**Kick-off: 7-inch long-range FPV quadcopter**

Our dealers want a ready-built quadcopter for pilots who film landscapes far from the take-off point. They sell it, repair it and stock its spares. We plan 3,000 a year. It sits at the premium end of the hobby: cost matters, but less than the picture and easy repair.

**Flight**
- Carries 800 g, battery and action camera together. The craft itself stays under 800 g.
- Runs on a 22.2 V pack. Each rotor pulls 25 N at full throttle, in bursts of a few seconds.
- Hovers for 15 minutes fully loaded, using 80 Wh.
- No motor rises more than 2 mm against the body at full throttle.
- Holds picture and control at 5 km in open country.
- Flies in dry weather and lands on grass, sand and gravel.

**Picture**
- The flight camera sets anywhere from level to 30° up.
- The middle 110° of the picture's width stays free of propellers at every setting.

**Size and repair**
- Without its pack, it fits a case 520 × 450 × 150 mm inside, propellers and antennas fitted.
- A dealer can change a broken arm with hand tools, without unsoldering.

**It must accept**
- The chosen video unit: camera 20 mm between its M2 mounting faces; module 33.5 mm square and 13 mm high, with M2 holes 25.5 mm apart.
- Control boards on the 30.5 mm square M3 pattern, which dealers stock.
- A pack with an XT60 plug, held by a 20 mm strap.
- An action camera with the common two-finger foot and M5 cross bolt.
- A USB-C cable, with the craft closed.

We assemble in house and have routers, mills, lathes and printers. Regular suppliers cover moulding, casting, sheet metal, extrusion, rubber, springs, grinding, plating, circuit boards and radio parts.

---

**What the air asks of each rotor**

I budget 745 g for the craft. With 800 g aboard it weighs 1.545 × 9.81 = 15 N, so each rotor hovers at 3.8 N. Four rotors at 25 N give 100 N, or 65 m/s² of thrust acceleration. The 0.8 kg payload then presses down with about 52 N, and I design its seat for 55 N.

A 7-inch disc has an area of 0.0248 m². Ideal hover power is 30 W a rotor, 120 W in all. At 35 to 40 % from pack to air that is 300 to 340 W, so 80 Wh lasts 14 to 16 minutes. Power grows with weight to the power 1.5, so every piece has to earn its grams.

**Keeping the blades out of the picture**

A square layout with the same 327 mm motor diagonal puts the motors 116 mm forward and 116 mm aside. Its discs would enter the view about 43° from straight ahead, which fails.

I move the front motors out to 139.5 mm and back to 96 mm ahead of the thrust centre. The rear ones stand at 125.5 and 96 mm. The discs now enter at about 61° on each side, which leaves some 122° clear. The closest propellers, front and rear on one side, pass with 192.5 − 177.8 = 14.7 mm between them.

The camera sits between two milled 7075 cage plates, with its lens flush with their front posts. It turns on two M2 screws. Two more run in arc slots that stop it at 0 and 35°, and all four clamp it.

**Arms that come off one at a time**

A frame cut in one piece is light and simple, but one cracked arm scraps it. I use four separate arms, 6 mm thick and 11 mm wide, clamped between a 3 mm bottom plate and a 3 mm middle plate. Three screws hold each arm. Being flat, one front arm serves both sides when turned over, and so does one rear arm, so dealers stock two kinds.

All are routed from carbon laminate, with the dust drawn off at the cutter. Phenolic laminate would be cheaper and some 20 g lighter, insulate under the boards and let radio through. But its rear arm would rise 4.6 mm at the motor, before the plates bend, against the 2 mm allowed. Even 8 mm thick it would only just reach the target on paper, with nothing left for the plates. Carbon is about seven times stiffer. The rear arm is the worse one, with 95.5 mm from motor to plate edge:

- Stress at the outer screw hole: 25 N × 101.5 mm / 46.8 mm³ = 54 MPa, against roughly 400 MPa.
- Rise at the motor from the free arm: 25 × 95.5³ / (3 × 56,000 × 198) = 0.65 mm.
- From the arm between the plates' fingers, as far as the waist: 25 × (129.4³ − 95.5³) / (3 × 56,000 × 248) = 0.78 mm.
- From the body, where 72 mm of plate width beside the windows gives 162 mm⁴ and the arm adds 198 as far as its last screw: 3,140 / 56,000 × (15.3 × 112 / 360 + 5.5 × 123 / 162) = 0.50 mm.

Together that is 1.9 mm. The sum lets the clamped layers slide freely on one another, which overstates the rise, but it leaves out the body's fore-and-aft bending and rests on an assumed modulus.

Carbon conducts. The stacked boards therefore stand 3.3 mm clear of it on their grommets, the XT60's solder cups need shrink sleeves, and the plate edges that leads cross need filing round; neither is in the model yet. It also shades radio, so all antennas stand at the tail, behind the plates.

**Motor and propeller as one machine**

At 25 N the ideal power is 507 W. With a propeller efficiency of 0.65 the shaft needs 780 W, which at about 23,000 rpm is 0.32 N m. A motor of 1,250 rpm per volt gives 0.0076 N m per ampere, so it draws 42 A and peaks at 0.38 N m with 50 A. Speed and winding resistance together take 18.4 + 2.8 = 21.2 V of the 22.2 V. A 900 rpm per volt winding would stop at 20,000 rpm even unloaded. The lasting torque of 0.2 N m is about four times what hovering needs.

The wound stator (28 × 9 mm), magnets and 685 bearings are bought. The base and bell are turned and milled from 7075 and anodised. The flux ring is zinc-plated mild steel, and the ground shaft is hardened 420 stainless. Rotor thrust reaches the lower bearing through a screw, a washer and an O-ring that also preloads the bearings. The motor is open for cooling, with shielded bearings.

The propellers are moulded in polycarbonate, in two hands, with three blades of 3.5-inch pitch. The blade's body stays at least 1.2 mm thick so that the mould fills to the tip. The root is 4.3 mm thick where it leaves the hub. I estimate 33 MPa there at 23,000 rpm and 48 MPa at 27,750 rpm, the unloaded speed on 22.2 V, against a yield of 62. A full pack, at 25.2 V, allows 31,500 rpm and so 62 MPa. A speed limit or a thicker root has to come before the spin test.

**Twenty millimetres for boards and strap**

Four separate speed controllers on the arms would cool well, but each arm change would mean soldering. One four-channel board goes in the body instead, with the flight controller above it, both on silicone grommets at 30.5 mm. The stack's screws end 17 mm above the middle plate. The strap needs 3 mm more, so the standoffs are 20 mm long.

At 26 A a motor the conducting switches lose about 4 × 26² × 0.002 = 5.4 W, and at 50 A about 20 W. The board relies on air in flight and must not be held at power on the bench.

The pack lies on top, on a die-cut rubber pad. Slung below, it would need long legs. Its XT60 is fixed in the top plate. The pair of supply wires has slack, so the lid can be laid aside still connected.

**Leads and antennas**

Three leads from each motor lie side by side on the arm under a sawn ABS cover. They climb onto the middle plate, pass under a short cover of the same section and enter through an arch in the side panel. A USB-C window sits in the right panel.

The video antennas lean back and outward from the tail, with the centres of their heads about 117 mm above the ground, higher than a 45 mm pack. The control dipole snaps into the tail below, and the satellite receiver faces up inside it.

**What the volume allows**

At 3,000 craft a year, shapes that repeat or curve can pay for moulds: propellers, TPU guards, bumpers, camera mount and tail, and polycarbonate panels. Most moulded walls get 1° of draft, and 3° where steel shuts on steel. The laminate parts stay routed, so an outline can change without tooling.

**Building and opening it**

1. Press the nuts into the middle plate, and fit the stack screws and video module.
2. Clamp the arms and add the standoffs.
3. Screw guards and motors on from below, lay the leads and bond the covers.
4. Fit the boards, then nose, tail, side panels, lid and pad.
5. Fit the propellers last, after testing.

Eight screws free the lid. For an arm, a dealer undoes three frame screws and four motor screws, prises off the long cover and bonds it on again. The leads stay soldered.

**Check against the brief**

- Craft under 800 g: budgeted at 745 g, still to be weighed.
- 800 g payload: thrust is 6.6 times the loaded weight on paper; to be tested.
- 25 N a rotor: within the motor's peak torque by calculation, but not shown at 22.2 V. The 1 V left must cover the drop in pack and wires at 170 A, or the winding must change; to be tested.
- 15 minutes' hover: estimate 14 to 16, with no real margin; to be tested. Below 37.5 % from pack to air, weight or propeller must change.
- 2 mm motor rise: open, as 1.9 mm is an incomplete sum. The body's fore-and-aft bending has to be added, and the arms thickened if the total passes 2 mm; to be tested.
- 5 km link: to be tested, also with the nose to the pilot, when the carbon plates shade the control dipole. If the link fails, the dipole must move.
- Dry weather and rough ground: the feet leave about 7 mm under the lowest screw heads. Grit can enter the open motors; to be tested.
- Camera from level to 30°: met, 0 to 35°.
- 110° clear of propellers: met, about 122°. A lens mode wider than that will show blade tips.
- Case: met, about 457 × 400 × 127 mm in 520 × 450 × 150.
- Arm change without unsoldering: met, with the cover bonded again.
- Video unit, boards, plug, strap, action camera and USB-C: met, with 20 mm between cage plates, holes at 25.5 and 30.5 mm, an XT60, a 22 × 3 mm strap way, 3.3 mm finger gaps and a 13.4 × 7.2 mm window.
- Cost: not costed; to be priced before release.

Other weak spots are mine too. The XT60 is rated at no more than 60 A, while full throttle draws about 170 A, so that is for seconds only. There is no fuse, and the flight controller can't break a short circuit. That stays open until a fuse is worked out or the client has agreed to none. The speed controller's temperature in flight is unmeasured. So the flight controller is set to bring the draw back to 60 A or less after a few seconds, and sooner if the speed controller runs hot. Heating tests have to fix both limits before release for flight, and long climbs at full throttle are lost.

design.py (build123d, millimetres) builds the pieces and their assembly, and ends with product, the parts list, where each made piece names the folder of its shop programs. Its other words: bodies: what moves as one, the first standing still; joins: how the copies of a body hold; joints: a tree, each at 0 in the pose drawn; stops: copies that meet at the end of a range; cables: drawn only; order: each copy with the way it comes from, and how far; show: about six seconds of the product at work; carries: the load of its use; yearly: how many are made in a year; spec: the ratings, loads, sizes and flows of such a product; drives: what moves each axis; tools: tool points with their payload; balances: it walks, flies, swims or balances. Part 1 of 2:

FILE: design.py
"""Seven-inch long-range FPV quadcopter with a deadcat frame. x to the right, y to the tail, z up."""

import math

from build123d import *


# ---------------------------------------------------------------- layout
FRONT_HALF, REAR_HALF, MOTOR_Y = 139.5, 125.5, 96
FRONT_SWEEP, REAR_SWEEP = 10.5, 36
ARM_T, ARM_W, PLATE_T, TOP_T, ROOM, PAD_T = 6, 11, 3, 2, 20, 2
ARM_Z = 12
BOTTOM_Z = ARM_Z - PLATE_T
MIDDLE_Z = ARM_Z + ARM_T
DECK_Z = MIDDLE_Z + PLATE_T
TOP_Z = DECK_Z + ROOM
ROOF_Z = TOP_Z + TOP_T
M3_CLEAR, M25_CLEAR, M2_CLEAR = 3.2, 2.7, 2.2
DRAFT, SHUT_OFF = 1, 3  # of a moulded wall, and where steel shuts on steel
LEAN, SHUT_LEAN = math.tan(math.radians(DRAFT)), math.tan(math.radians(SHUT_OFF))

# ---------------------------------------------------------------- arms: origin on the motor axis, x outward
ARM_TIP = [(-17, 5.5), (-8, 11.3), (0, 11.4), (19, 18.2), (22, 15.7), (10, 1), (14.3, -9.7), (12, -13), (9, -13.3), (-1, -10.2), (-8, -10.6), (-13, -5.5)]
ARM_CORNER, SHAFT_RELIEF, ROOT_GAP = 2, 8, 0.1
MOTOR_PCD = 19  # four M3, the usual pattern of 28 mm motors
POST_X, ROOT_SCREW_X = 14, 5.5  # where two of an arm's screws stand from the centre line
FRONT = dict(half=FRONT_HALF, y=-MOTOR_Y, sweep=FRONT_SWEEP, lobe=89.5, cover=25, clip=93.5)
REAR = dict(half=REAR_HALF, y=MOTOR_Y, sweep=REAR_SWEEP, lobe=95.5, cover=29, clip=100.5)
LOBE_SCREW, LOBE_CHAMFER = 6, 2.5
COVER_W, COVER_H, COVER_WALL, COVER_LONG, COVER_SHORT = 9, 4.2, 1, 54, 10
COVER_FLANGE = 1
LEAD_D, LEAD_PITCH = 2.1, 2.2

# ---------------------------------------------------------------- guards
GUARD_WALL, GUARD_FLOOR, GUARD_PLAY, GUARD_BEVEL = 1.5, 1.8, 0.1, 0.6
GUARD_SEAT, CLAMP_SCREWS, GUARD_SCREWS = 1, (135, 315), (45, 225)
FOOT_TOP, FOOT_SOLE, FOOT_WALL, FOOT_CORE, HEAD_ROOM = 11, 4.8, 2.5, (2.2, 4.8), 6.4

# ---------------------------------------------------------------- plates: half outlines (x, y)
WAIST_X, NOSE_X, NOSE_Y, PLATE_CORNER = 20.8, 16.5, -120.5, 1.7
REAR_DECK = [(18, 58), (14.5, 88), (13, 106)]
STRAP_Y, STRAP_GAP = (-34, -12), 3  # a way of 22 x 3 under the top plate, for a 20 mm battery strap
TOP_EDGE = [(9.7, -97.5), (9.7, -116.3), (16.9, -116.3), (17.4, -73), (18, -61), (18.2, STRAP_Y[0] - 3), (17, STRAP_Y[0]), (17, STRAP_Y[1]), (18.3, STRAP_Y[1] + 3), (18.5, 14), (18.3, 40), (16, 76), (14.7, 79), (14, 91), (11.5, 104.5)]
CAMERA_WINDOW = [(10.4, -112), (10.4, -101)]  # room for the camera to tilt
BELLY_WINDOW = [(4, -56), (8, -50), (8, -10), (4, -6)]
STACK_WINDOW = [(5, -42), (9, -37), (9, -23), (5, -18)]
VIDEO_WINDOW = [(4, 31), (8, 35), (8, 43), (4, 47)]
TAIL_POST = (8.5, 92.5)
POST_D, POST_THREAD = 5, 9
NUT_SHANK, NUT_FLANGE, NUT_FLANGE_T, NUT_LONG = 4.5, 5.6, 0.8, 2.8  # flush press nut
PAD_EDGE = [(0, -80), (9.7, -72), (17, -64.5), (17.2, -33), (15.8, -31), (15.8, -15), (17.3, -13), (17.4, 10), (10.6, 11.5), (10.6, 18.5), (17.4, 20), (16.8, 46), (0, 61)]  # open beside the screw heads
PAD_CROSS = [(0, -67), (3.4, -63.5), (3.4, -39), (7, -35.5), (7, -5.5), (3.4, -1), (3.4, 19), (0, 21)]
PAD_SLOTS = [[(13.6, 36.5), (7.6, 42), (7.6, 22.5), (10.9, 22.5), (10.9, 32)], [(13.7, -41), (7.8, -45), (7.8, -62), (11.1, -61), (11.1, -49)]]
CHEVRON_Y, CHEVRON_W, CHEVRON_RISE, CHEVRON_T, PAD_CORNER = (31.5, 40), 3.6, 3, 4.2, 0.6

# ---------------------------------------------------------------- motor, z from its mounting face
MOTOR_D, MOTOR_H, SHAFT_D, SHAFT_PROUD = 35.33, 21.7, 5, 15
BEARING_D, BEARING_W, BEARING_RACE, BEARING_LOW = 11, 5, (6.9, 7.3), 2  # 685ZZ
BALL_CIRCLE, BALL_D, GROOVE_R = 8, 1.6, 0.83  # its balls run in a groove of the inner ring; they and the shields are drawn as one with the outer ring
STATOR_D, STATOR_H, STATOR_Z, SLOTS, POLES = 28, 9, 6.2, 12, 14
STATOR_TOP = STATOR_Z + STATOR_H
BEARING_HIGH = STATOR_TOP - BEARING_W
YOKE_D, TOOTH_W, SHOE_T, SLOT_MOUTH, END_TURN, GLUE = 16.6, 2, 0.9, 1.6, 1.5, 0.02
AIR_GAP, MAGNET_T, MAGNET_H, MAGNET_ARC, RING_T = 0.25, 1.2, 9.4, 19, 1.3
MAGNET_R = STATOR_D / 2 + AIR_GAP
RING_R = MAGNET_R + MAGNET_T + GLUE
BELL_BORE = RING_R + RING_T + GLUE
BELL_Z, BELL_CEILING = 5.5, 17.3
MAGNET_TOP = STATOR_Z + (STATOR_H + MAGNET_H) / 2
COMB_R, COMB_H, POCKET_W, POCKET_END, POCKET_CORNER = 14.4, 0.7, 5.2, 16.55, 1.3  # teeth in the bell that space the magnets and seat the flux ring
RING_TOP = MAGNET_TOP - COMB_H
RING_H = RING_TOP - BELL_Z
PUTTY_ARC, PUTTY_H = 5.5, 3
BELL_LIP, BELL_WAIST, BELL_SHOULDER, BELL_TURN, BELL_RIM = (17.4, BELL_Z), (MOTOR_D / 2, 10.5), (17.25, 16.3), (16.6, 18.1), (15.3, 19.4)
BELL_HUB, BELL_SEAT, BELL_COVE = (7.2, 21), 6.5, 0.6
CROWN_SLOPE = (BELL_RIM[1] - BELL_HUB[1]) / (BELL_RIM[0] - BELL_HUB[0])
BELL_WINDOWS = [[(6.8, 0), (12, -4.2), (15.3, -2.3), (15.3, 2.3), (12, 4.2)], [(7.6, 0), (15.2, -4.9), (15.2, 4.9)]]
WINDOW_COUNT, WINDOW_CORNER, WINDOW_FLOOR, WINDOW_BEVEL = 5, 1.1, 16.4, 0.4
BASE_T, BASE_D, LOBE_D, BOSS_D, LEDGE_D, SHOULDER_BORE = 4.2, 18, 6.6, 13.5, 15.4, 9.6
HORN_LONG, HORN_W, CHANNEL_W, CHANNEL_H, BRIDGE_W = 16.3, 10, 7.2, 2.9, 2
COLLAR_D, SHAFT_END, PRESS, THREAD_LONG, SHAFT_TAP = 6.8, 1.2, 0.03, 10, 6.5
O_RING, WASHER_T, CHAMFER, SEAT_PRESS, JOURNAL_D = (4.8, 1), 0.5, 0.3, 0.011, 4.99  # the ground journal slides into the bearings

# ---------------------------------------------------------------- propeller 7 x 3.5, z from its seat
HUB_D, HUB_H, PROP_BORE, BLADES, BLADE_CAMBER = 13.4, 7, 5.1, 3, 0.035
HUB_POCKET_R, HUB_POCKET_W, HUB_POCKET_DEEP, HUB_POCKET_ARC = 4.7, 1.5, 5, 50
# radius, leading edge (y, z), trailing edge (y, z), thickness, thickness of the edges; the root flares into the hub and lies in line with the blade's pull
BLADE = [(3.8, 5.1, 4.2, -5.1, 2.3, 4.4, 2.2), (6.5, 5.2, 4.7, -5.2, 2, 4.3, 2), (10, 5.3, 5.6, -5.5, 1.2, 3.8, 1.3), (18, 6.6, 6.7, -7.2, 0, 2.9, 0.6), (28, 7.8, 7, -8.8, -0.4, 2.1, 0.4),
         (40, 8.3, 6.1, -9.2, -0.1, 1.6, 0.4), (52, 8, 5.1, -8.9, 0.4, 1.4, 0.4), (64, 7.1, 4.3, -8.2, 0.9, 1.3, 0.4), (75, 5.4, 3.7, -7.4, 1.3, 1.2, 0.4), (82, 3.6, 3.3, -6.8, 1.5, 1.2, 0.4),
         (86, 1.7, 3, -6.5, 1.6, 1.2, 0.4), (88.7, -1.6, 2.4, -6.2, 1.7, 1.2, 0.4)]
BLADE_WALL, BLADE_TAIL, BLADE_NOSE = 1.2, 1.8, 0.7  # between its tapered tail and its round nose the blade keeps the least wall that the melt fills, out to the tip
PROP_NUT = dict(flats=8, flange=11.8, flange_t=1, hexagon=5.2, high=7.1)  # DIN 6926 M5

# ---------------------------------------------------------------- nose: outlines (y, z)
CAGE_X, CAGE_T, CAGE_POST_T, CAGE_WEB_T, CAGE_STEP_Y, CAGE_BEVEL = 10, 6.5, 4.8, 2.5, -117.5, 1.3
CAGE_TOE, CAGE_FRONT = (-122.2, 10.8), [(-124.8, 15.2), (-126.5, 26), (-120.8, 38.3)]
CAGE_BACK = [(-116, TOP_Z), (-109.5, TOP_Z), (-107.7, 39.2), (-101.3, 39.2), (-99.5, TOP_Z), (-80.5, TOP_Z), (-80.5, ARM_Z), (-121, ARM_Z)]
CAGE_WINDOW = [(-121, 17.2), (-122.4, 25), (-119.6, 31.6), (-116.4, 31.6), (-116.4, 17.2)]
CAGE_POCKET = [(-119.5, 20.3), (-119.5, 30), (-116.5, 32.7), (-96, 32.7), (-91, 30), (-91, 17.2), (-108, 17.2), (-111.5, 20.3)]  # clear of the tapped holes
CAGE_VENT = [(-88.5, 25), (-88.5, 37), (-83, 37), (-83, 25)]
CAGE_CORNER, CAGE_SCREW_X, CAGE_TOP_SCREW, CAGE_FOOT_SCREWS, CAGE_TAP = 1.6, 13.5, -112.5, (-113.5, -86), 6
CAGE_CORE = 6.75  # depth of the M3 core holes; the drill's point ends short of the pocket
PIVOT, TILT, TILT_RANGE, LOCK_RADIUS = (-113, 25), 10, (0, 35), 5.5  # the lens ends flush with the front posts, which so stay out of its view
CAMERA_W, CAMERA_BACK, CAMERA_FRONT, CAMERA_CORNER, CAMERA_TAP = 20, 12, 5, 4, 4  # O4 Pro camera
LENS = [(9.5, CAMERA_FRONT), (9.5, 9.5), (11.25, 9.5), (11.25, 12.7), (10.6, 13.3), (8.9, 13.3), (8.6, 13), (7.6, 13), (7.2, 12.6), (5.8, 12.6), (5.5, 12.8), (5.2, 12.4)]
GLASS_RISE, LENS_FLATS = 1, 19.6
TOE_ANGLE, TOE_SCREW, TOE_TAP, CHEEK_SCREW = 31, (-123.5, 13), 4.2, (-122.6, 16.6)
BUMPER = [(-127.6, 15.2), (-123.7, 8.6), (-121, 8.6), (-121, 10.7), (-122.25, 10.7), (-124.9, 15.2)]
BUMPER_CHEEK = [(-127.6, 15.2), (-123.7, 8.6), (-121, 8.6), (-121, 12.4), (-119.6, 13.6), (-119.6, 18), (-121, 19.2), (-124.6, 19.2)]
BUMPER_X, CHEEK_T, TOE_SEAT, TOE_HEAD = 9.5, 1.7, 1.4, 4.4
BAR, BAR_D, BAR_TAP = (-96, 37.3), 4, 5
# Action camera mount: GoPro fingers, 3 thick in gaps of 3.3, M5 cross bolt
PRONG, PRONG_R, PRONG_T, PRONG_GAP, PRONG_X, PRONG_HOLE, PRONG_BEVEL = (-106.5, 50.7), 7.5, 3, 3.3, 9.1, 5.2, 0.4
MOUNT = [(-115.5, 38), (-115.2, 42.5), (-97.7, 42.5), (-97.65, TOP_Z), (-92.7, TOP_Z), (-92.5, 38), (-92.7, 34.2), (-99.4, 34.2), (-100, 38)]
MOUNT_X, MOUNT_LUG, LENS_ROOM = 9.6, (-107, -102, 39.2, 15), (11.75, -113.4)
NUT_POCKET, MOUNT_NUT = (7.7, 2.8), (8, 2.5)  # across flats and depth: the pocket grips a thin M5 nut

# ---------------------------------------------------------------- side panels: plan outline (x, y) at the hem
PANEL = [(5, -80.5), (21.5, -78.5), (25.6, -56), (25.6, -45), (23.2, -40), (23.2, 0), (24.6, 2), (24.6, 19), (21, 31), (5, 41)]
# height: how far each facet has leaned in there, and the wall
PANEL_LEAN = {12: ([0] * 9, 1.5), 27: ([0.4, 0.5, 0.6, 0.5, 0.4, 0.5, 0.4, 0.4, 0.4], 1.5), 36.5: ([0.8, 3.5, 3.8, 3, 1.8, 2.3, 0.9, 0.9, 0.8], 1.6), 41: ([1.1, 4.1, 7.3, 6.1, 5.2, 6, 6.1, 3.5, 1.4], 2)}
PANEL_RIBS, RIB_COUNT, RIB_PITCH, RIB_T, RIB_Z = [(24, -54), (22.4, -9)], 3, 3, 1.5, (28, 36.3)  # each group: its outer face and its first rib
PANEL_ENDS = [(0, -85), (14.5, -85), (14.7, -60), (14.7, 19.2), (16.6, 21.2), (16.6, 45), (0, 45)]  # under the top plate; the ends lean out below it, for the mould's halves shut beside them
PANEL_HEM = [(-82, DECK_Z), (-77, DECK_Z), (-76.3, 26.8), (-65, 26.8), (-63.5, ARM_Z), (8, ARM_Z), (9, 26), (25, 26), (26, DECK_Z), (45, DECK_Z)]  # (y, z), arched over the motor leads
PANEL_EYE, PANEL_EYE_T, STRAP_SLOT, USB_WINDOW = 7.6, 3, (*STRAP_Y, TOP_Z - STRAP_GAP), (13.4, 7.2)  # for a USB-C plug's 12.35 x 6.5 grip

# ---------------------------------------------------------------- tail
TAIL_PLAN = [(13.6, 86.5), (14.4, 104), (14.4, 112), (11.4, 117.5), (11.4, 133), (9.6, 135.4)]
TAIL_ROOM = [(11.9, 86), (12.4, 104), (12.4, 111.5), (9.4, 116.5), (9.4, 133.4)]
TAIL_ROOF = [(104.7, TOP_Z), (105.2, 39.5), (116, 33.5), (136, 32.5)]
TAIL_Z, TAIL_FRONT_Y, TAIL_STEP_Y, TAIL_SLEEVE, TAIL_SLEEVE_Z, TAIL_BULKHEAD = 14.5, 88.7, 106.5, 7.6, 31, (101.5, 28)
TAIL_HOLLOWS = {33: [(4.3, 100.5), (4.3, 107.5), (7, 109.8), (11.4, 109.8), (11.4, 111), (9.6, 113.2)], 36: [(4, 100.5), (4, 107.5)]}  # ceiling: half outline
GPS_W, GPS_T, GPS_Y, GPS_TOP, GPS_PLAY = 18, 6, 124, 31, 0.3
AERIAL_ROOT, AERIAL_BACK, AERIAL_OUT, AERIAL_CLOCK, SOCKET_GRIP = (10.6, 110.5, 38.5), 50, 19, 30, 0.2
AERIAL_LONG, AERIAL_D, AERIAL_HEAD, AERIAL_SLEEVE, SOCKET_DEEP = 129, 3.3, 12, (4.4, 12), 9
AERIAL_COLLAR, AERIAL_BARB = 5.6, (5.2, 2.5)  # the collar stops on the socket's mouth, and the barb snaps out behind its far end
SOCKET_STEPS = (-9, -6.2, -3.6, -1, 2)  # in plan, from the socket's mouth
BARB_ROOM = [(3.5, 100), (11.1, 100), (11.1, 111), (3.5, 111)]
SOCKET_LUG, SOCKET_LUG_Z = [(6.8, 105), (13.9, 105), (13.9, 112), (12.5, 114.2), (6.8, 114.2)], (33, 42.3)
DIPOLE, DIPOLE_HALF, DIPOLE_WIRE, DIPOLE_CAP, DIPOLE_NECK, DIPOLE_BLOCK, DIPOLE_SNAP = (120.5, 18), 72.5, 1.5, (3.4, 11), (3.6, 13), (18, 6, 5), 2.8
PLUG_Y, PLUG_SCREWS, PLUG_BODY, PLUG_FLANGE, PLUG_PINS = 84, 20.5, (15.7, 8.2, 15), (27, 8.2, 3), 7.2  # XT60E-M panel plug

# ---------------------------------------------------------------- electrics
STACK_Y, STACK_PITCH, BOARD_T, BOARD_HOLE, BOARD_CORNER = -28, 30.5, 1.6, 4, 2.5  # the 30.5 x 30.5 M3 stack
ESC_SIZE, FC_SIZE, LIGHT_SIZE, LIGHT_T, LIGHT_X = (41, 72), (38, 38), (5, 22), 1, 18
ESC_NOTCH, ESC_CORNER = (13, 8), 1.5  # in each end, between two bridges: for the ribbon in front and the capacitor behind
NOTCH_Y = ESC_SIZE[1] / 2 - ESC_NOTCH[1]
STACK_NUT_T, LOCK_NUT_HEXAGON, LOCK_NUT_T, GROMMET_D, GROMMET_FLANGE = 1.5, 2.4, 4, 6, 1.8  # the flanges as the lock nuts squeeze them, from 2
GROMMET_H = 2 * GROMMET_FLANGE + BOARD_T
ESC_Z = DECK_Z + STACK_NUT_T + GROMMET_FLANGE
FC_Z = ESC_Z + GROMMET_H
USB_Z = FC_Z + BOARD_T + 1.6
PHASE_X, PHASE_Y, BATTERY_X, BATTERY_Y = 17.8, (21.2, 27, 32.8), 3.7, 24.3
PLUG_HEIGHT, SOCKET_PITCH, BUZZER_PADS, LIGHT_PADS = 1.5, 8.9, (-10, -7.5), (9, 6.5)
RIBBON = ["VBAT", "GND", "CURRENT", "TELEMETRY", "THROTTLE1", "THROTTLE2", "THROTTLE3", "THROTTLE4"]  # JST SH, 1 mm
VIDEO_Y, VIDEO_W, VIDEO_H, VIDEO_PITCH, VIDEO_TAP = 39.5, 33.5, 13, 25.5, 4  # O4 Pro module, 25.5 x 25.5 M2
CAPACITOR_Y, CAPACITOR_D, CAPACITOR_LONG, CAPACITOR_PITCH, BED = 6.2, 10, 16, 5, (7, 12, 1.5)
FILTER_Y, FILTER_SIZE = 66, (16, 11, 17.5)
RECEIVER_AT, RECEIVER_SIZE = (11.5, 67), (4, 18, 11)
BUZZER_Y, BUZZER_D, BUZZER_H = -63.5, 9, 5.5


# ================================================================ sketch helpers
def outline(points, radius=0, plane=Plane.XY):
    """A polygon with rounded corners."""
    area = sum(a[0] * b[1] - b[0] * a[1] for a, b in zip(points, [*points[1:], points[0]]))
    with BuildSketch(plane) as sketch:
        Polygon(*(points if area > 0 else points[::-1]), align=None)
        if radius:
            fillet(sketch.vertices(), radius)
    return sketch.sketch


def both_sides(half):
    """A right half outline, completed by its mirror image."""
    return [*half, *((-x, y) for x, y in half[::-1] if x)]


def inset(points, by):
    """The closed outline moved inward; by is one distance, or one for each side."""
    sides = list(zip(points, [*points[1:], points[0]]))
    sense = math.copysign(1, sum(a[0] * b[1] - b[0] * a[1] for a, b in sides))
    ways = [(Vector(b) - Vector(a)).normalized() for a, b in sides]
    by, moved = by if isinstance(by, list) else [by] * len(points), []
    for k, here in enumerate(points):
        a, b = ways[k - 1], ways[k]
        shift = (b * by[k - 1] - a * by[k]) * (sense / a.cross(b).Z) if abs(a.cross(b).Z) > 1e-6 else Vector(-a.Y, a.X) * (sense * by[k])
        moved.append((here[0] + shift.X, here[1] + shift.Y))
    return moved


def drafted(points, start, end, plane=Plane.XY, radius=0, grow=False, slope=LEAN):
    """The two sections of a wall that has its size at start and leans in (or out) toward end."""
    lean = abs(end - start) * slope * (-1 if grow else 1)
    return [outline(points, radius, plane.offset(start)), outline(inset(points, lean), radius, plane.offset(end))]


def polar(radius, degrees, centre=(0, 0)):
    return centre[0] + radius * math.cos(math.radians(degrees)), centre[1] + radius * math.sin(math.radians(degrees))


def pairs(*points):
    return [(side * x, y) for x, y in points for side in (-1, 1)]


def square(pitch, y=0):
    return pairs((pitch / 2, y - pitch / 2), (pitch / 2, y + pitch / 2))


def on_arm(arm, inward, aside=0):
    """(x, y) of a point on a right-hand arm, measured inward from its motor and aside toward the tail."""
    way = math.copysign(1, arm["y"])
    c, s = math.cos(math.radians(arm["sweep"])), way * math.sin(math.radians(arm["sweep"]))
    return arm["half"] - inward * c - aside * s, arm["y"] - inward * s + aside * c


def reach(arm, x, aside=0):
    """How far inward from its motor that line of an arm comes to x."""
    return (on_arm(arm, 0, aside)[0] - x) / math.cos(math.radians(arm["sweep"]))


def at_x(arm, x, aside=0):
    return on_arm(arm, reach(arm, x, aside), aside)


def lobe(arm, from_x, to_x):
    """A plate's finger over an arm's root, from its front edge round to its rear edge."""
    w, end = ARM_W / 2, arm["lobe"]
    return [at_x(arm, from_x, -w), on_arm(arm, end + 2 * LOBE_CHAMFER, -w), on_arm(arm, end, LOBE_CHAMFER - w), on_arm(arm, end, w - LOBE_CHAMFER), on_arm(arm, end + 2 * LOBE_CHAMFER, w), at_x(arm, to_x, w)]


MOTOR_HEADS = {**dict.fromkeys(CLAMP_SCREWS, ARM_Z), **dict.fromkeys(GUARD_SCREWS, ARM_Z - GUARD_SEAT)}  # angle: height of the head's face
MOTOR_SCREWS = [polar(MOTOR_PCD / 2, angle) for angle in sorted(MOTOR_HEADS)]
ARM_POSTS = pairs(at_x(FRONT, POST_X), at_x(REAR, POST_X))
TAIL_POSTS = pairs(TAIL_POST)
PRESS_NUTS = pairs(*(p for arm in (FRONT, REAR) for p in (on_arm(arm, arm["lobe"] + LOBE_SCREW), at_x(arm, ROOT_SCREW_X))))
STACK_SCREWS, VIDEO_SCREWS = square(STACK_PITCH, STACK_Y), square(VIDEO_PITCH, VIDEO_Y)
CAGE_FEET, CAGE_TOPS = pairs(*((CAGE_SCREW_X, y) for y in CAGE_FOOT_SCREWS)), pairs((CAGE_SCREW_X, CAGE_TOP_SCREW))
PLUG_HOLES = pairs((PLUG_SCREWS / 2, PLUG_Y))
BOTTOM = (Align.CENTER, Align.CENTER, Align.MIN)
TOP = (Align.CENTER, Align.CENTER, Align.MAX)


def drill_through(points, diameter):
    with Locations(*points):
        Cylinder(diameter / 2, 4 * ARM_T, mode=Mode.SUBTRACT)


# ================================================================ frame
def carbon_arm(arm):
    w, sweep = ARM_W / 2, math.radians(arm["sweep"])
    root = [(-(arm["half"] - ROOT_GAP - v * math.sin(sweep)) / math.cos(sweep), v) for v in (-w, w)]
    with BuildPart() as part:
        extrude(outline([*ARM_TIP, *root], ARM_CORNER), ARM_T)
        drill_through([(0, 0)], SHAFT_RELIEF)
        drill_through([*MOTOR_SCREWS, *((-u, 0) for u in (arm["lobe"] + LOBE_SCREW, reach(arm, POST_X), reach(arm, ROOT_SCREW_X)))], M3_CLEAR)
    return part.part


def make_front_arm():
    return carbon_arm(FRONT)


def make_rear_arm():
    return carbon_arm(REAR)


def make_bottom_plate():
    edge = [(NOSE_X, NOSE_Y), *lobe(FRONT, NOSE_X, WAIST_X), *lobe(REAR, WAIST_X, POST_X / 2)]
    with BuildPart() as part:
        extrude(outline(both_sides(edge), PLATE_CORNER), PLATE_T)
        for window in (CAMERA_WINDOW, BELLY_WINDOW):
            extrude(outline(both_sides(window), PLATE_CORNER), PLATE_T, mode=Mode.SUBTRACT)
        drill_through([*ARM_POSTS, *PRESS_NUTS, *CAGE_FEET], M3_CLEAR)
        drill_through(STACK_SCREWS, M3_CLEAR)  # the key reaches the stack screws
    return part.part


def make_middle_plate():
    edge = [*lobe(FRONT, POST_X / 2, WAIST_X), *lobe(REAR, WAIST_X, REAR_DECK[0][0]), *REAR_DECK]
    with BuildPart() as part:
        extrude(outline(both_sides(edge), PLATE_CORNER), PLATE_T)
        for window in (STACK_WINDOW, VIDEO_WINDOW):
            extrude(outline(both_sides(window), PLATE_CORNER), PLATE_T, mode=Mode.SUBTRACT)
        drill_through([*ARM_POSTS, *TAIL_POSTS, *STACK_SCREWS], M3_CLEAR)
        drill_through(VIDEO_SCREWS, M2_CLEAR)
        with Locations(*((x, y, PLATE_T) for x, y in PRESS_NUTS)):
            CounterBoreHole(NUT_SHANK / 2, NUT_FLANGE / 2 + 0.1, NUT_FLANGE_T)
    return part.part


def make_top_plate():
    with BuildPart() as part:
        extrude(outline(both_sides(TOP_EDGE), 1.1), TOP_T)
        with BuildSketch():
            with Locations((0, PLUG_Y)):
                RectangleRounded(PLUG_BODY[0] + 0.3, PLUG_BODY[1] + 0.3, 1.1)
        extrude(amount=TOP_T, mode=Mode.SUBTRACT)
        drill_through([*ARM_POSTS, *TAIL_POSTS, *CAGE_TOPS], M3_CLEAR)
        drill_through(PLUG_HOLES, M25_CLEAR)
    return part.part


def make_standoff():
    with BuildPart() as part:
        Cylinder(POST_D / 2, ROOM, align=BOTTOM)
        chamfer(part.edges().filter_by(GeomType.CIRCLE), 0.2)
        Hole(1.25)
        with Locations(Plane.XY.offset(ROOM), Plane.YX):
            Hole(1.5, POST_THREAD)
    return part.part


def pad_holes():
    chevrons = [both_sides([(0, y + CHEVRON_RISE), (CHEVRON_W, y), (CHEVRON_W, y + CHEVRON_T), (0, y + CHEVRON_RISE + CHEVRON_T)]) for y in CHEVRON_Y]
    return [both_sides(PAD_CROSS), *([(side * x, y) for x, y in slot] for slot in PAD_SLOTS for side in (-1, 1)), *chevrons]


def make_battery_pad():
    with BuildPart() as part:
        extrude(outline(both_sides(PAD_EDGE), PAD_CORNER), PAD_T)
        for hole in pad_holes():
            extrude(outline(hole, PAD_CORNER), PAD_T, mode=Mode.SUBTRACT)
    return part.part


def cover_section():
    """A hat over three motor leads, open underneath, with a foot on each side."""
    w, h, t = COVER_W / 2, COVER_H, COVER_WALL
    outer, inner = [(w + COVER_FLANGE, 0), (w + COVER_FLANGE, t), (w, t), (w, h - 1), (w - 1, h)], [(w - t, 0), (w - t, h - 1.5), (w - 1.5, h - t)]
    return [*both_sides(outer), *both_sides(inner)[::-1]]


def cover(length):
    with BuildPart() as part:
        extrude(outline(cover_section(), plane=Plane.YZ), length)
    return part.part


def make_long_cover():
    return cover(COVER_LONG)


def make_short_cover():
    return cover(COVER_SHORT)


def guard_edge():
    """The guard's outline: the arm's tip and a wall, cut off where the arm leaves."""
    rim = inset(ARM_TIP, -GUARD_WALL - GUARD_PLAY)
    along = lambda a, b, f: (a[0] + (b[0] - a[0]) * f, a[1] + (b[1] - a[1]) * f)
    return [(-14.3, 9.2), *rim[1:-1], along(rim[-2], rim[-1], 0.4), (-11.6, -6.4), (-13, -2)]


def guard_rim(z, by=0):
    """The guard's section at a height. The mould's halves shut across the three sides where the arm leaves, so these lean more."""
    leans = [LEAN] * (len(guard_edge()) - 3) + [SHUT_LEAN] * 3
    return outline(inset(guard_edge(), [by + (MIDDLE_Z - GUARD_BEVEL - z) * lean for lean in leans]), 1.5, Plane.XY.offset(z))


def make_guard_a():
    floor = ARM_Z - GUARD_FLOOR
    seat = inset([*ARM_TIP, (-30, -ARM_W / 2), (-30, ARM_W / 2)], -GUARD_PLAY)
    with BuildPart() as part:
        loft([guard_rim(MIDDLE_Z, GUARD_BEVEL), guard_rim(MIDDLE_Z - GUARD_BEVEL), guard_rim(floor + GUARD_BEVEL), guard_rim(floor, GUARD_BEVEL)], ruled=True)
        loft(drafted(seat, ARM_Z, MIDDLE_Z + 1, radius=1.5, grow=True), ruled=True, mode=Mode.SUBTRACT)
        loft([outline([polar(r, 22.5 + 45 * k) for k in range(8)], plane=Plane.XY.offset(z)) for r, z in ((FOOT_SOLE, 0), (FOOT_TOP, floor))], ruled=True)
        with Locations((0, 0, FOOT_WALL)):
            Cone(*FOOT_CORE, ARM_Z - FOOT_WALL, align=BOTTOM, mode=Mode.SUBTRACT)
        for angle, head in MOTOR_HEADS.items():
            with Locations(polar(MOTOR_PCD / 2, angle)):
                Cone(HEAD_ROOM / 2 + 0.3, HEAD_ROOM / 2, head, align=BOTTOM, mode=Mode.SUBTRACT)
                Cylinder(M3_CLEAR / 2, ARM_Z, align=BOTTOM, mode=Mode.SUBTRACT)
    return part.part


def make_guard_b():
    return mirror(make_guard_a(), Plane.XZ)


# ================================================================ motor
def make_motor_base():
    with BuildPart() as part:
        with BuildSketch() as plan:
            Circle(BASE_D / 2)
            with PolarLocations(MOTOR_PCD / 4, 4, 45):
                SlotCenterToCenter(MOTOR_PCD / 2, LOBE_D)
            Rectangle(HORN_LONG, HORN_W, align=(Align.MAX, Align.CENTER))
            fillet([v for v in plan.vertices() if v.X < -HORN_LONG + 1 or Vector(v).length < MOTOR_PCD / 2 + 0.3 or abs(abs(v.Y) - HORN_W / 2) < 0.01], 1.1)
        extrude(amount=BASE_T)
        Cylinder(LEDGE_D / 2, STATOR_Z, align=BOTTOM)
        Cylinder(BOSS_D / 2, STATOR_TOP, align=BOTTOM)
        chamfer(part.edges().sort_by(Axis.Z)[-1], CHAMFER)
        with BuildSketch(Plane.XZ):  # both bearing seats, with lead-ins and the shoulder between them
            r, s = (BEARING_D - SEAT_PRESS) / 2, SHOULDER_BORE / 2
            Polygon((0, 0), (r + CHAMFER, 0), (r, CHAMFER), (r, BEARING_LOW + BEARING_W), (s, BEARING_LOW + BEARING_W), (s, BEARING_HIGH), (r, BEARING_HIGH),
                    (r, STATOR_TOP - CHAMFER), (r + CHAMFER, STATOR_TOP), (0, STATOR_TOP), align=None)
        revolve(axis=Axis.Z, mode=Mode.SUBTRACT)
        with BuildSketch():  # the leads come down through a window and leave under a bridge
            with Locations((-LEDGE_D / 2 - 0.6, 0)):
                RectangleRounded(HORN_LONG - BRIDGE_W - LEDGE_D / 2 - 0.6, CHANNEL_W, 1.6, align=(Align.MAX, Align.CENTER))
        extrude(amount=BASE_T, mode=Mode.SUBTRACT)
        with Locations((-HORN_LONG, 0)):
            Box(4 * BRIDGE_W, CHANNEL_W, CHANNEL_H, align=BOTTOM, mode=Mode.SUBTRACT)
        drill_through(MOTOR_SCREWS, 3)
    return part.part


def magnet_pocket():
    return outline([(COMB_R - 3, -POCKET_W / 2), (POCKET_END, -POCKET_W / 2), (POCKET_END, POCKET_W / 2), (COMB_R - 3, POCKET_W / 2)], POCKET_CORNER)


def window_bevel():
    """What the bevel round a five-sided window takes away; it follows the crown's slope."""
    edge = Plane((0, 0, BELL_HUB[1] - CROWN_SLOPE * BELL_HUB[0] - WINDOW_BEVEL), x_dir=(1, 0, CROWN_SLOPE), z_dir=(-CROWN_SLOPE, 0, 1))
    window = [(x * math.hypot(1, CROWN_SLOPE), y) for x, y in BELL_WINDOWS[0]]
    with BuildPart() as part:
        extrude(outline(inset(window, 0.1), WINDOW_CORNER - 0.1, edge.offset(-0.1)), 4 * WINDOW_BEVEL, taper=-45)
    return part.part


def make_bell():
    bevel = window_bevel()
    with BuildPart() as part:
        with BuildSketch(Plane.XZ):
            with BuildLine():
                ThreePointArc(BELL_LIP, BELL_WAIST, BELL_SHOULDER)
                ThreePointArc(BELL_SHOULDER, BELL_TURN, BELL_RIM)
                r = SHAFT_D / 2
                Polyline(BELL_RIM, BELL_HUB, (BELL_SEAT, MOTOR_H), (r, MOTOR_H), (r, BELL_CEILING + CHAMFER), (r + CHAMFER, BELL_CEILING), (COMB_R - BELL_COVE, BELL_CEILING),
                         (COMB_R, BELL_CEILING - BELL_COVE), (COMB_R, RING_TOP), (BELL_BORE, RING_TOP), (BELL_BORE, BELL_Z), BELL_LIP)
            make_face()
        revolve(axis=Axis.Z)
        with BuildSketch(Plane.XY.offset(RING_TOP)):
            with PolarLocations(0, POLES):
                add(magnet_pocket())
        extrude(amount=COMB_H, mode=Mode.SUBTRACT)
        for k in range(2 * WINDOW_COUNT):
            plane = Plane.XY.offset(WINDOW_FLOOR).rotated((0, 0, 180 * k / WINDOW_COUNT))
            extrude(outline(BELL_WINDOWS[k % 2], WINDOW_CORNER, plane), MOTOR_H, mode=Mode.SUBTRACT)
        with PolarLocations(0, WINDOW_COUNT):
            add(bevel, mode=Mode.SUBTRACT)
    return part.part


def make_flux_ring():
    with BuildPart() as part:
        Cylinder(RING_R + RING_T, RING_H, align=BOTTOM)
        chamfer(part.edges().sort_by(Axis.Z)[-1], CHAMFER)
        Hole(RING_R)
    return part.part


def shaft_profile():
    """(radius, z) from the lower end to the tip: journals, collar, press seat, M5 stud."""
    r, tip = SHAFT_D / 2, MOTOR_H + SHAFT_PROUD
    return [(r - CHAMFER, SHAFT_END), (JOURNAL_D / 2, SHAFT_END + CHAMFER), (JOURNAL_D / 2, STATOR_TOP), (COLLAR_D / 2, STATOR_TOP), (COLLAR_D / 2, BELL_CEILING), (r + PRESS / 2, BELL_CEILING),
            (r + PRESS / 2, MOTOR_H - CHAMFER), (r, MOTOR_H), (r, tip - 0.6), (r - 0.6, tip)]


def make_shaft():
    with BuildPart() as part:
        revolve(outline([(0, SHAFT_END), *shaft_profile(), (0, MOTOR_H + SHAFT_PROUD)], plane=Plane.XZ), Axis.Z)
        with Locations(Plane.YX.offset(-SHAFT_END)):
            Hole(1.5, SHAFT_TAP)
            Hole(1.25, SHAFT_TAP + 1.5)
    return part.part


def ring_segment(arc, high):
    """A piece of the ring of magnets, lying about +x."""
    with BuildPart() as part:
        with BuildSketch(Plane.XZ.rotated((0, 0, -arc / 2))):
            with Locations((MAGNET_R, 0)):
                Rectangle(MAGNET_T, high, align=Align.MIN)
        revolve(axis=Axis.Z, revolution_arc=arc)
    return part.part


def make_magnet():
    return ring_segment(MAGNET_ARC, MAGNET_H)


def make_balancing_putty():
    """Each rotor is spun on the balancer and gets its dab between two magnets, on its light side."""
    return ring_segment(PUTTY_ARC, PUTTY_H)


def make_stator_core():
    with BuildPart() as part:
        with BuildSketch(Plane.XY.offset(STATOR_Z)):
            Circle(STATOR_D / 2)
            Circle(STATOR_D / 2 - SHOE_T, mode=Mode.SUBTRACT)
            with PolarLocations(STATOR_D / 2, SLOTS, 180 / SLOTS):
                Rectangle(3 * SHOE_T, SLOT_MOUTH, mode=Mode.SUBTRACT)
            with PolarLocations(0, SLOTS):
                Rectangle(STATOR_D / 2 - SHOE_T / 2, TOOTH_W, align=(Align.MIN, Align.CENTER))
            Circle(YOKE_D / 2)
            Circle(BOSS_D / 2 + GLUE, mode=Mode.SUBTRACT)
        extrude(amount=STATOR_H)
    return part.part


def make_stator_winding():
    inner, outer = YOKE_D / 2 + 0.3, STATOR_D / 2 - SHOE_T - 0.4
    with BuildPart() as coil:
        with BuildSketch(Plane.YZ.offset(inner)):
            RectangleRounded(4.2, STATOR_H + 2 * END_TURN, 1.4)
        with BuildSketch(Plane.YZ.offset(outer)):
            RectangleRounded(5.8, STATOR_H + 2 * END_TURN, 1.4)
        loft(ruled=True)
        Box(STATOR_D, TOOTH_W, STATOR_H, mode=Mode.SUBTRACT)
    with BuildPart() as part:
        with Locations((0, 0, STATOR_Z + STATOR_H / 2)):
            with PolarLocations(0, SLOTS):
                add(coil.part)
        with BuildSketch(Plane.XY.offset(STATOR_Z - 1)):  # the crossovers from tooth to tooth
            Circle(inner + 0.9)
            Circle(inner - 0.4, mode=Mode.SUBTRACT)
        extrude(amount=0.7)
    return part.part


def ring(bore, outside, high):
    with BuildPart() as part:
        Cylinder(outside / 2, high, align=BOTTOM)
        Hole(bore / 2)
    return part.part


def make_bearing_inner():
    with BuildPart() as part:
        add(ring(SHAFT_D, BEARING_RACE[0], BEARING_W))
        chamfer(part.edges().filter_by(GeomType.CIRCLE).group_by(SortBy.RADIUS)[0], 0.2)
        with Locations((0, 0, BEARING_W / 2)):
            Torus(BALL_CIRCLE / 2, GROOVE_R, mode=Mode.SUBTRACT)
    return part.part


def make_bearing_outer():
    with BuildPart() as part:
        Cylinder(BEARING_D / 2, BEARING_W, align=BOTTOM)
        chamfer(part.edges().filter_by(GeomType.CIRCLE), CHAMFER)
        Hole(BEARING_RACE[1] / 2)
        with Locations((0, 0, BEARING_W / 2)):
            Torus(BALL_CIRCLE / 2, BALL_D / 2)
    return part.part


def make_shaft_washer():
    return ring(M3_CLEAR, 7, WASHER_T)


def make_wave_washer():
    return ring(M2_CLEAR, 5, WASHER_T)


def make_o_ring():
    with BuildPart() as part:
        Torus((O_RING[0] + O_RING[1]) / 2, O_RING[1] / 2)
    return part.part


def camber_line(station):
    """Points (y, z, half thickness) across a blade, from the thin trailing edge to the round nose; it is thickest a third behind the nose."""
    _, lead_y, lead_z, trail_y, trail_z, thick, edge = station
    chord = lead_y - trail_y
    tail, nose, wall = BLADE_TAIL / chord, 1 - BLADE_NOSE / chord, max(BLADE_WALL, (edge + thick) / 2)
    body = [(tail + (nose - tail) * k, wall + (thick - wall) * 2.6 * k * math.sqrt(1 - k)) for k in (0, 0.15, 0.4, 0.65, 0.88, 1)]
    return [(trail_y + chord * f, trail_z + (lead_z - trail_z) * f + 4 * BLADE_CAMBER * chord * f * (1 - f), t / 2) for f, t in [(0, edge), *body, (1, edge)]]


def aerofoil(station):
    upper, lower = ([(y, z + side * half) for y, z, half in camber_line(station)] for side in (1, -1))
    with BuildSketch(Plane.YZ.offset(station[0])) as sketch:
        with BuildLine():
            Spline(*lower)
            Line(lower[-1], upper[-1])
            Spline(*upper[::-1])
            Line(upper[0], lower[0])
        make_face()
    return sketch.sketch


def make_propeller_ccw():
    with BuildPart() as blade:
        loft([aerofoil(station) for station in BLADE])
    r, lean = HUB_D / 2, HUB_H / 2 * LEAN
    with BuildPart() as part:
        revolve(outline([(PROP_BORE / 2, 0), (r - lean, 0), (r, HUB_H / 2), (r - lean, HUB_H), (PROP_BORE / 2, HUB_H)], plane=Plane.XZ.rotated((0, 0, 60))), Axis.Z)
        with PolarLocations(0, BLADES):
            add(blade.part)
        with BuildSketch(Plane.XY.offset(HUB_H)):
            with BuildLine(mode=Mode.PRIVATE) as middle:
                CenterArc((0, 0), HUB_POCKET_R, -HUB_POCKET_ARC / 2, HUB_POCKET_ARC)
            with PolarLocations(0, BLADES, 180 / BLADES):  # between the blades, so that each root stands on a rib
                SlotArc(middle.wire(), HUB_POCKET_W)
        extrude(amount=-HUB_POCKET_DEEP, taper=DRAFT, mode=Mode.SUBTRACT)
    return part.part


def make_propeller_cw():
    return mirror(make_propeller_ccw(), Plane.XZ)


def make_propeller_nut():
    n = PROP_NUT
    with BuildPart() as part:
        with BuildSketch():
            RegularPolygon(n["flats"] / 2, 6, major_radius=False)
        extrude(amount=n["hexagon"])
        r = n["flats"] / 2
        revolve(outline([(0, 0), (n["flange"] / 2, 0), (n["flange"] / 2, n["flange_t"]), (r - 0.1, 2 * n["flange_t"]), (r - 0.1, n["high"] - 0.7), (r - 0.8, n["high"]), (0, n["high"])], plane=Plane.XZ), Axis.Z)
        Hole(SHAFT_D / 2)
    return part.part


# ================================================================ nose
TOE_IN = Vector(0, *polar(1, TOE_ANGLE))


def side_plane(x):
    return Plane.YZ.offset(x)


def make_cage_right():
    front = [Vector(0, *p) for p in CAGE_FRONT]
    post, outer = CAGE_X + CAGE_POST_T, CAGE_X + CAGE_T
    with BuildPart() as part:
        with BuildSketch(side_plane(CAGE_X)) as plan:
            Polygon(*[CAGE_TOE, *CAGE_FRONT, *CAGE_BACK][::-1], align=None)
            fillet([v for v in plan.vertices() if (round(v.X, 1), round(v.Y, 1)) in (*CAGE_BACK[2:4], *CAGE_BACK[5:8])], CAGE_CORNER)
        extrude(amount=CAGE_T)
        with Locations((post, CAGE_STEP_Y, PIVOT[1])):
            Box(CAGE_T, ROOM, 3 * ROOM, align=(Align.MIN, Align.MAX, Align.CENTER), mode=Mode.SUBTRACT)
        for a, b in zip(front, front[1:]):  # the bevels of the front post
            across = Plane(a + Vector(post, 0, 0), x_dir=(1, 0, 0), z_dir=b - a)
            extrude(outline([(-CAGE_BEVEL - 1, -1), (1, -1), (1, CAGE_BEVEL + 1)], plane=across.offset(-3)), (b - a).length + 5.5, mode=Mode.SUBTRACT)
        extrude(outline(CAGE_POCKET, CAGE_CORNER, side_plane(CAGE_X + CAGE_WEB_T)), CAGE_T, mode=Mode.SUBTRACT)
        for window in (CAGE_WINDOW, CAGE_VENT):
            extrude(outline(window, CAGE_CORNER, side_plane(CAGE_X)), CAGE_T, mode=Mode.SUBTRACT)
        with BuildSketch(side_plane(CAGE_X)):
            with BuildLine(mode=Mode.PRIVATE) as swing:
                CenterArc(PIVOT, LOCK_RADIUS, -TILT_RANGE[1], TILT_RANGE[1] - TILT_RANGE[0])
            SlotArc(swing.wire(), M2_CLEAR)
            with Locations(PIVOT, BAR):
                Circle(M2_CLEAR / 2)
            with Locations(CHEEK_SCREW):
                Circle(1)
        extrude(amount=CAGE_T, mode=Mode.SUBTRACT)
        with Locations(Plane((CAGE_SCREW_X, CAGE_TOP_SCREW, TOP_Z))):
            Hole(1.5, CAGE_TAP)
            Hole(1.25, CAGE_CORE)
        for y in CAGE_FOOT_SCREWS:
            with Locations(Plane((CAGE_SCREW_X, y, ARM_Z), z_dir=(0, 0, -1))):
                Hole(1.5, CAGE_TAP)
                Hole(1.25, CAGE_CORE)
        with Locations(toe_plane().offset(0.5)):
            Hole(1, TOE_TAP + 0.5)
            Hole(0.8, TOE_TAP + 1.3)
    return part.part


def toe_plane():
    """On the sloping toe of the right cage plate, where the bumper's front screw goes in; z points out."""
    return Plane((CAGE_X + CAGE_POST_T / 2 - 0.2, *TOE_SCREW), x_dir=(1, 0, 0), z_dir=-TOE_IN)


def make_cage_left():
    return mirror(make_cage_right(), Plane.YZ)


def make_bumper_right():
    post = CAGE_X + CAGE_POST_T
    with BuildPart() as part:
        loft(drafted(BUMPER_CHEEK, post, post + CHEEK_T, Plane.YZ), ruled=True)
        loft(drafted(BUMPER, post, BUMPER_X, Plane.YZ), ruled=True)
        with Locations(side_plane(post + CHEEK_T) * Pos(*CHEEK_SCREW)):
            Hole(M2_CLEAR / 2, CHEEK_T)
        with Locations(toe_plane().offset(TOE_SEAT + 2)):
            CounterBoreHole(M2_CLEAR / 2, TOE_HEAD / 2, 2, TOE_SEAT + 2.5)
    return part.part


def make_bumper_left():
    return mirror(make_bumper_right(), Plane.YZ)


def make_cross_bar():
    with BuildPart() as part:
        Cylinder(BAR_D / 2, 2 * CAGE_X, align=BOTTOM)
        chamfer(part.edges().filter_by(GeomType.CIRCLE), 0.2)
        with Locations(Plane.XY.offset(2 * CAGE_X), Plane.YX):
            Hole(1, BAR_TAP)
            Hole(0.8, BAR_TAP + 1.5)
    return part.part


def nut_pocket():
    with BuildSketch(side_plane(NUT_POCKET[1] - PRONG_X)) as sketch:
        with Locations(PRONG):
            RegularPolygon(NUT_POCKET[0] / 2, 6, major_radius=False)
    return sketch.sketch


def lens_room(more=0):
    """Room for the lens at full tilt."""
    with BuildPart() as part:
        with Locations((0, *PIVOT)):
            Cylinder(LENS_ROOM[0] + more, 2 * ROOM, rotation=(90 - TILT_RANGE[1], 0, 0))
        split(bisect_by=Plane.XZ.offset(-LENS_ROOM[1] - more))
    return part.part

def make_camera_mount():
    (y, z), floor, parting, room = PRONG, MOUNT[1][1], MOUNT[0][1], lens_room()
    top, lean = z + PRONG_R + 1, (z + PRONG_R + 1 - floor) * LEAN * 0.6
    with BuildPart() as prongs:
        with BuildSketch(side_plane(-PRONG_X)):
            with Locations(PRONG):
                Circle(PRONG_R)
            Polygon((y - PRONG_R - 0.8, floor), (y + PRONG_R + 0.8, floor), polar(PRONG_R, 6, PRONG), polar(PRONG_R, 174, PRONG), align=None)
        extrude(amount=2 * PRONG_X)
        with BuildSketch(Plane.XZ):
            for a, b in ((-PRONG_X, -PRONG_T / 2 - PRONG_GAP), (-PRONG_T / 2, PRONG_T / 2), (PRONG_T / 2 + PRONG_GAP, PRONG_X)):
                Polygon((a, floor), (b, floor), (b - lean, top), (a + lean, top), align=None)
        extrude(amount=-2 * y, mode=Mode.INTERSECT)
        chamfer([edge for edge in prongs.edges() if edge.bounding_box().size.Z > 1], PRONG_BEVEL)
    with BuildPart() as part:
        extrude(outline(MOUNT, plane=side_plane(0)), MOUNT_X, both=True)
        extrude(outline(both_sides([(MOUNT_X - 0.1, parting - 5), (MOUNT_X, parting), (MOUNT_X - 0.1, parting + 5)]), plane=Plane.XZ), -2 * y, mode=Mode.INTERSECT)
        with Locations((0, MOUNT_LUG[0], MOUNT_LUG[2])):  # lugs that the top plate clamps in the cage
            Box(2 * MOUNT_LUG[3], MOUNT_LUG[1] - MOUNT_LUG[0], TOP_Z - MOUNT_LUG[2], align=(Align.CENTER, Align.MIN, Align.MIN))
        add(room, mode=Mode.SUBTRACT)
        add(prongs.part)
        with BuildSketch(side_plane(0)):
            with Locations(PRONG):
                Circle(PRONG_HOLE / 2)
            with Locations(BAR):
                Circle(BAR_D / 2 + 0.05)
        extrude(amount=MOUNT_X, both=True, mode=Mode.SUBTRACT)
        extrude(nut_pocket(), -2 * NUT_POCKET[1], mode=Mode.SUBTRACT)
    return part.part


def make_camera():
    """Origin on its pivot, looking along -y."""
    h, c = CAMERA_W / 2, CAMERA_CORNER
    with BuildPart() as part:
        revolve(outline([(0, -CAMERA_FRONT), *((r, -y) for r, y in LENS), (0, -LENS[-1][1])]), Axis.Y)
        Box(LENS_FLATS, 2 * ROOM, 2 * ROOM, mode=Mode.INTERSECT)
        extrude(outline([(-CAMERA_FRONT, -h), (CAMERA_BACK - c, -h), (CAMERA_BACK, c - h), (CAMERA_BACK, h - c), (CAMERA_BACK - c, h), (-CAMERA_FRONT, h)], 1, side_plane(0)), h, both=True)
        for side in (-1, 1):
            with Locations(*(Plane((side * h, y, 0), z_dir=(side, 0, 0)) for y in (0, LOCK_RADIUS))):
                Hole(1, CAMERA_TAP)
    return part.part


def make_lens_glass():
    r, y = LENS[-1]
    with BuildPart() as part:
        with BuildSketch():
            with BuildLine():
                TangentArc((0, -y - GLASS_RISE), (r - 0.1, -y), tangent=(1, 0))
                Polyline((r - 0.1, -y), (0, -y), (0, -y - GLASS_RISE))
            make_face()
        revolve(axis=Axis.Y)
    return part.part


# ================================================================ side panels and tail
def panel_sections(share=0):
    """The panel's outer skin (0), its inner skin (1), or what lies between."""
    return [outline(inset(PANEL, [*(lean + share * wall for lean in leans), -share]), plane=Plane.XY.offset(z)) for z, (leans, wall) in PANEL_LEAN.items()]


def usb_window():
    with BuildSketch(side_plane(POST_X)) as sketch:
        with Locations((STACK_Y, USB_Z - 0.3)):
            RectangleRounded(*USB_WINDOW, 2)
    return sketch.sketch


def side_panel(usb):
    with BuildPart() as part:
        loft(panel_sections(), ruled=True)
        for x, first in PANEL_RIBS:
            for y in (first + k * RIB_PITCH for k in range(RIB_COUNT)):
                loft(drafted([(WAIST_X - 1, y), (x, y), (x, y + RIB_T), (WAIST_X - 1, y + RIB_T)], *RIB_Z), ruled=True)
        loft(panel_sections(1), ruled=True, mode=Mode.SUBTRACT)
        loft(drafted(PANEL_ENDS, TOP_Z, ARM_Z, grow=True, slope=SHUT_LEAN), ruled=True, mode=Mode.SUBTRACT)
        extrude(outline([(PANEL_HEM[0][0], 0), *PANEL_HEM, (PANEL_HEM[-1][0], 0)], plane=side_plane(0)), 2 * WAIST_X, mode=Mode.SUBTRACT)
        for x, y in ARM_POSTS[1::2]:  # eyes that slip over the standoffs
            with BuildSketch(Plane.XY.offset(TOP_Z)):
                with Locations((x, y)):
                    Circle(PANEL_EYE / 2)
                    if y > 0:
                        Polygon((0, -PANEL_EYE / 2), (4.1, -PANEL_EYE / 2), (4.1, PANEL_EYE / 2), (0, PANEL_EYE / 2), align=None)
            extrude(amount=-PANEL_EYE_T)
            with Locations((x, y, TOP_Z)):
                Hole(POST_D / 2 + 0.15)
        with Locations((0, *STRAP_SLOT[::2])):
            Box(2 * WAIST_X, STRAP_SLOT[1] - STRAP_SLOT[0], 2 * STRAP_GAP, align=Align.MIN, mode=Mode.SUBTRACT)
        if usb:
            extrude(usb_window(), WAIST_X, taper=-DRAFT, mode=Mode.SUBTRACT)
    return part.part


def make_panel_right():
    return side_panel(usb=True)


def make_panel_left():
    return mirror(side_panel(usb=False), Plane.YZ)


def aerial_plane(side):
    """At the mouth of an antenna's socket; z runs up the antenna."""
    back, out = math.radians(AERIAL_BACK), math.radians(AERIAL_OUT)
    way = Vector(side * math.sin(out), math.cos(out) * math.sin(back), math.cos(out) * math.cos(back))
    return Plane((side * AERIAL_ROOT[0], *AERIAL_ROOT[1:]), x_dir=Vector(0, 1, -0.27).cross(way), z_dir=way)


def tail_roof(lower=0):
    """Side view of all that lies above the tail's roof."""
    return [*((y, z - lower) for y, z in TAIL_ROOF), (TAIL_ROOF[-1][0], ROOF_Z + 2), (TAIL_ROOF[0][0], ROOF_Z + 2)]


def tail_front(z):
    return TAIL_FRONT_Y - (TOP_Z - z) * SHUT_LEAN


def tail_step(more=0):
    """Side view of the step that sits on the deck, from below up to its corner. It leans, like the front, for the mould's halves shut beside both."""
    return [(TAIL_STEP_Y + more + (DECK_Z + more) * SHUT_LEAN, 0), (TAIL_STEP_Y + more, DECK_Z + more)]


def socket_blade(side, k):
    """One step of an antenna's socket, open below (k even) or above: the mould's halves take turns to form the bore, which so needs no slide or drill."""
    socket, r, way = aerial_plane(side), (AERIAL_SLEEVE[0] - SOCKET_GRIP) / 2, 1 if k % 2 else -1
    across = Vector(0, 0, 1).cross(socket.z_dir).normalized()
    level = across.cross(Vector(0, 0, 1))
    rise = socket.z_dir.Z / socket.z_dir.dot(level)
    wall = lambda s, grows: [(s + grows * SHUT_LEAN * high, s * rise + way * high) for high in (-ROOM / 4, 1.5 * ROOM)]
    with BuildPart() as part:
        with BuildSketch(Plane(socket.origin, across, socket.z_dir)):
            Circle(r)
            add(outline(both_sides([(r, 0), (r + 2 * ROOM * LEAN, 2 * ROOM * way)])))
        extrude(amount=2 * ROOM, both=True)
        extrude(outline([*wall(SOCKET_STEPS[k], -1), *wall(SOCKET_STEPS[k + 1], 1)[::-1]], plane=Plane(socket.origin, level, -across)), ROOM, both=True, mode=Mode.INTERSECT)
    return part.part


def barb_room(side, more=0):
    """The hollow behind a socket, open below; its roof is square to the antenna."""
    with BuildPart() as part:
        loft(drafted(inset([(side * x, y) for x, y in BARB_ROOM], -more), TAIL_BULKHEAD[1] - 1, TOP_Z), ruled=True)
        split(bisect_by=aerial_plane(side).offset(more - SOCKET_DEEP), keep=Keep.BOTTOM)
    return part.part


def make_tail():
    (front, under), hollows = TAIL_BULKHEAD, [hollow for side in (-1, 1) for hollow in (barb_room(side), *(socket_blade(side, k) for k in range(4)))]
    with BuildPart() as part:
        loft(drafted(both_sides(TAIL_PLAN), TAIL_Z, TOP_Z), ruled=True)
        extrude(outline(tail_roof(), plane=side_plane(0)), ROOM, both=True, mode=Mode.SUBTRACT)
        ahead = [*tail_step(), *((tail_front(z), z) for z in (DECK_Z, ROOF_Z)), (TAIL_ROOM[0][1], ROOF_Z), (TAIL_ROOM[0][1], 0)]
        extrude(outline(ahead, plane=side_plane(0)), ROOM, both=True, mode=Mode.SUBTRACT)
        loft(drafted(both_sides(TAIL_ROOM), TAIL_Z, under), ruled=True, mode=Mode.SUBTRACT)
        loft(drafted(both_sides([(TAIL_ROOM[0][0] - 0.25, TAIL_ROOM[0][1]), (TAIL_ROOM[1][0] - 0.35, front)]), under, TOP_Z), ruled=True, mode=Mode.SUBTRACT)
        for ceiling, hollow in TAIL_HOLLOWS.items():
            loft(drafted(both_sides(hollow), under, ceiling), ruled=True, mode=Mode.SUBTRACT)
        with Locations((0, GPS_Y, GPS_TOP)):  # the satellite receiver is taped in under the roof
            Box(GPS_W + GPS_PLAY, GPS_W + GPS_PLAY, GPS_TOP - under, align=TOP, mode=Mode.SUBTRACT)
        for x, y in TAIL_POSTS:  # sleeves that slip over the standoffs
            r, side = TAIL_SLEEVE / 2, math.copysign(1, x)
            sleeve = [(x + side * dx, y + dy) for dx, dy in ((4.4, -r + 0.3), (-r / 2, -r + 0.3), (-r, -r / 2), (-r, r / 2), (-r / 2, r), (4.4, r))]
            loft(drafted(sleeve, TOP_Z, TAIL_SLEEVE_Z), ruled=True)
            with Locations((x, y, TOP_Z)):
                Hole(POST_D / 2 + 0.05, ROOM / 2)
        for side in (-1, 1):  # antenna sockets
            with BuildPart(mode=Mode.PRIVATE) as lug:
                loft(drafted([(side * x, y) for x, y in SOCKET_LUG], *SOCKET_LUG_Z), ruled=True)
                split(bisect_by=aerial_plane(side), keep=Keep.BOTTOM)
            add(lug.part)
        for hollow in hollows:
            add(hollow, mode=Mode.SUBTRACT)
        with BuildSketch(side_plane(0)):  # keyholes that the dipole snaps into
            with Locations(DIPOLE):
                Circle(DIPOLE_NECK[0] / 2)
                Polygon((-DIPOLE_SNAP / 2, 0), (-DIPOLE_SNAP / 2, -1.6), (-DIPOLE_SNAP, -4), (DIPOLE_SNAP, -4), (DIPOLE_SNAP / 2, -1.6), (DIPOLE_SNAP / 2, 0), align=None)
        extrude(amount=ROOM, both=True, mode=Mode.SUBTRACT)
    return part.part


def make_video_antenna():
    """Along z from the mouth of its socket; the head is a rhombic dodecahedron."""
    r, (sleeve, long), (barb, point) = AERIAL_D / 2, AERIAL_SLEEVE, AERIAL_BARB
    root = [(0, -SOCKET_DEEP - point), (r, -SOCKET_DEEP - point), (barb / 2, -SOCKET_DEEP - 0.4), (barb / 2, -SOCKET_DEEP), (sleeve / 2, -SOCKET_DEEP), (sleeve / 2, 0), (AERIAL_COLLAR / 2, 0), (AERIAL_COLLAR / 2, 1), (sleeve / 2, long / 2)]
    with BuildPart() as head:
        for k, turn in enumerate(((0, 0, 45), (45, 0, 0), (0, 45, 0))):
            size = [AERIAL_HEAD * math.sqrt(2)] * 3
            size[(2, 0, 1)[k]] *= 2
            Box(*size, rotation=turn, mode=Mode.INTERSECT if k else Mode.ADD)
    with BuildPart() as part:
        revolve(outline([*root, (sleeve / 2, long - 1), (r, long), (r, AERIAL_LONG - AERIAL_HEAD - 0.5), (sleeve / 2, AERIAL_LONG - AERIAL_HEAD), (sleeve / 2, AERIAL_LONG), (0, AERIAL_LONG)], plane=Plane.XZ), Axis.Z)
        with Locations((0, 0, AERIAL_LONG)):
            add(head.part)
    return part.part
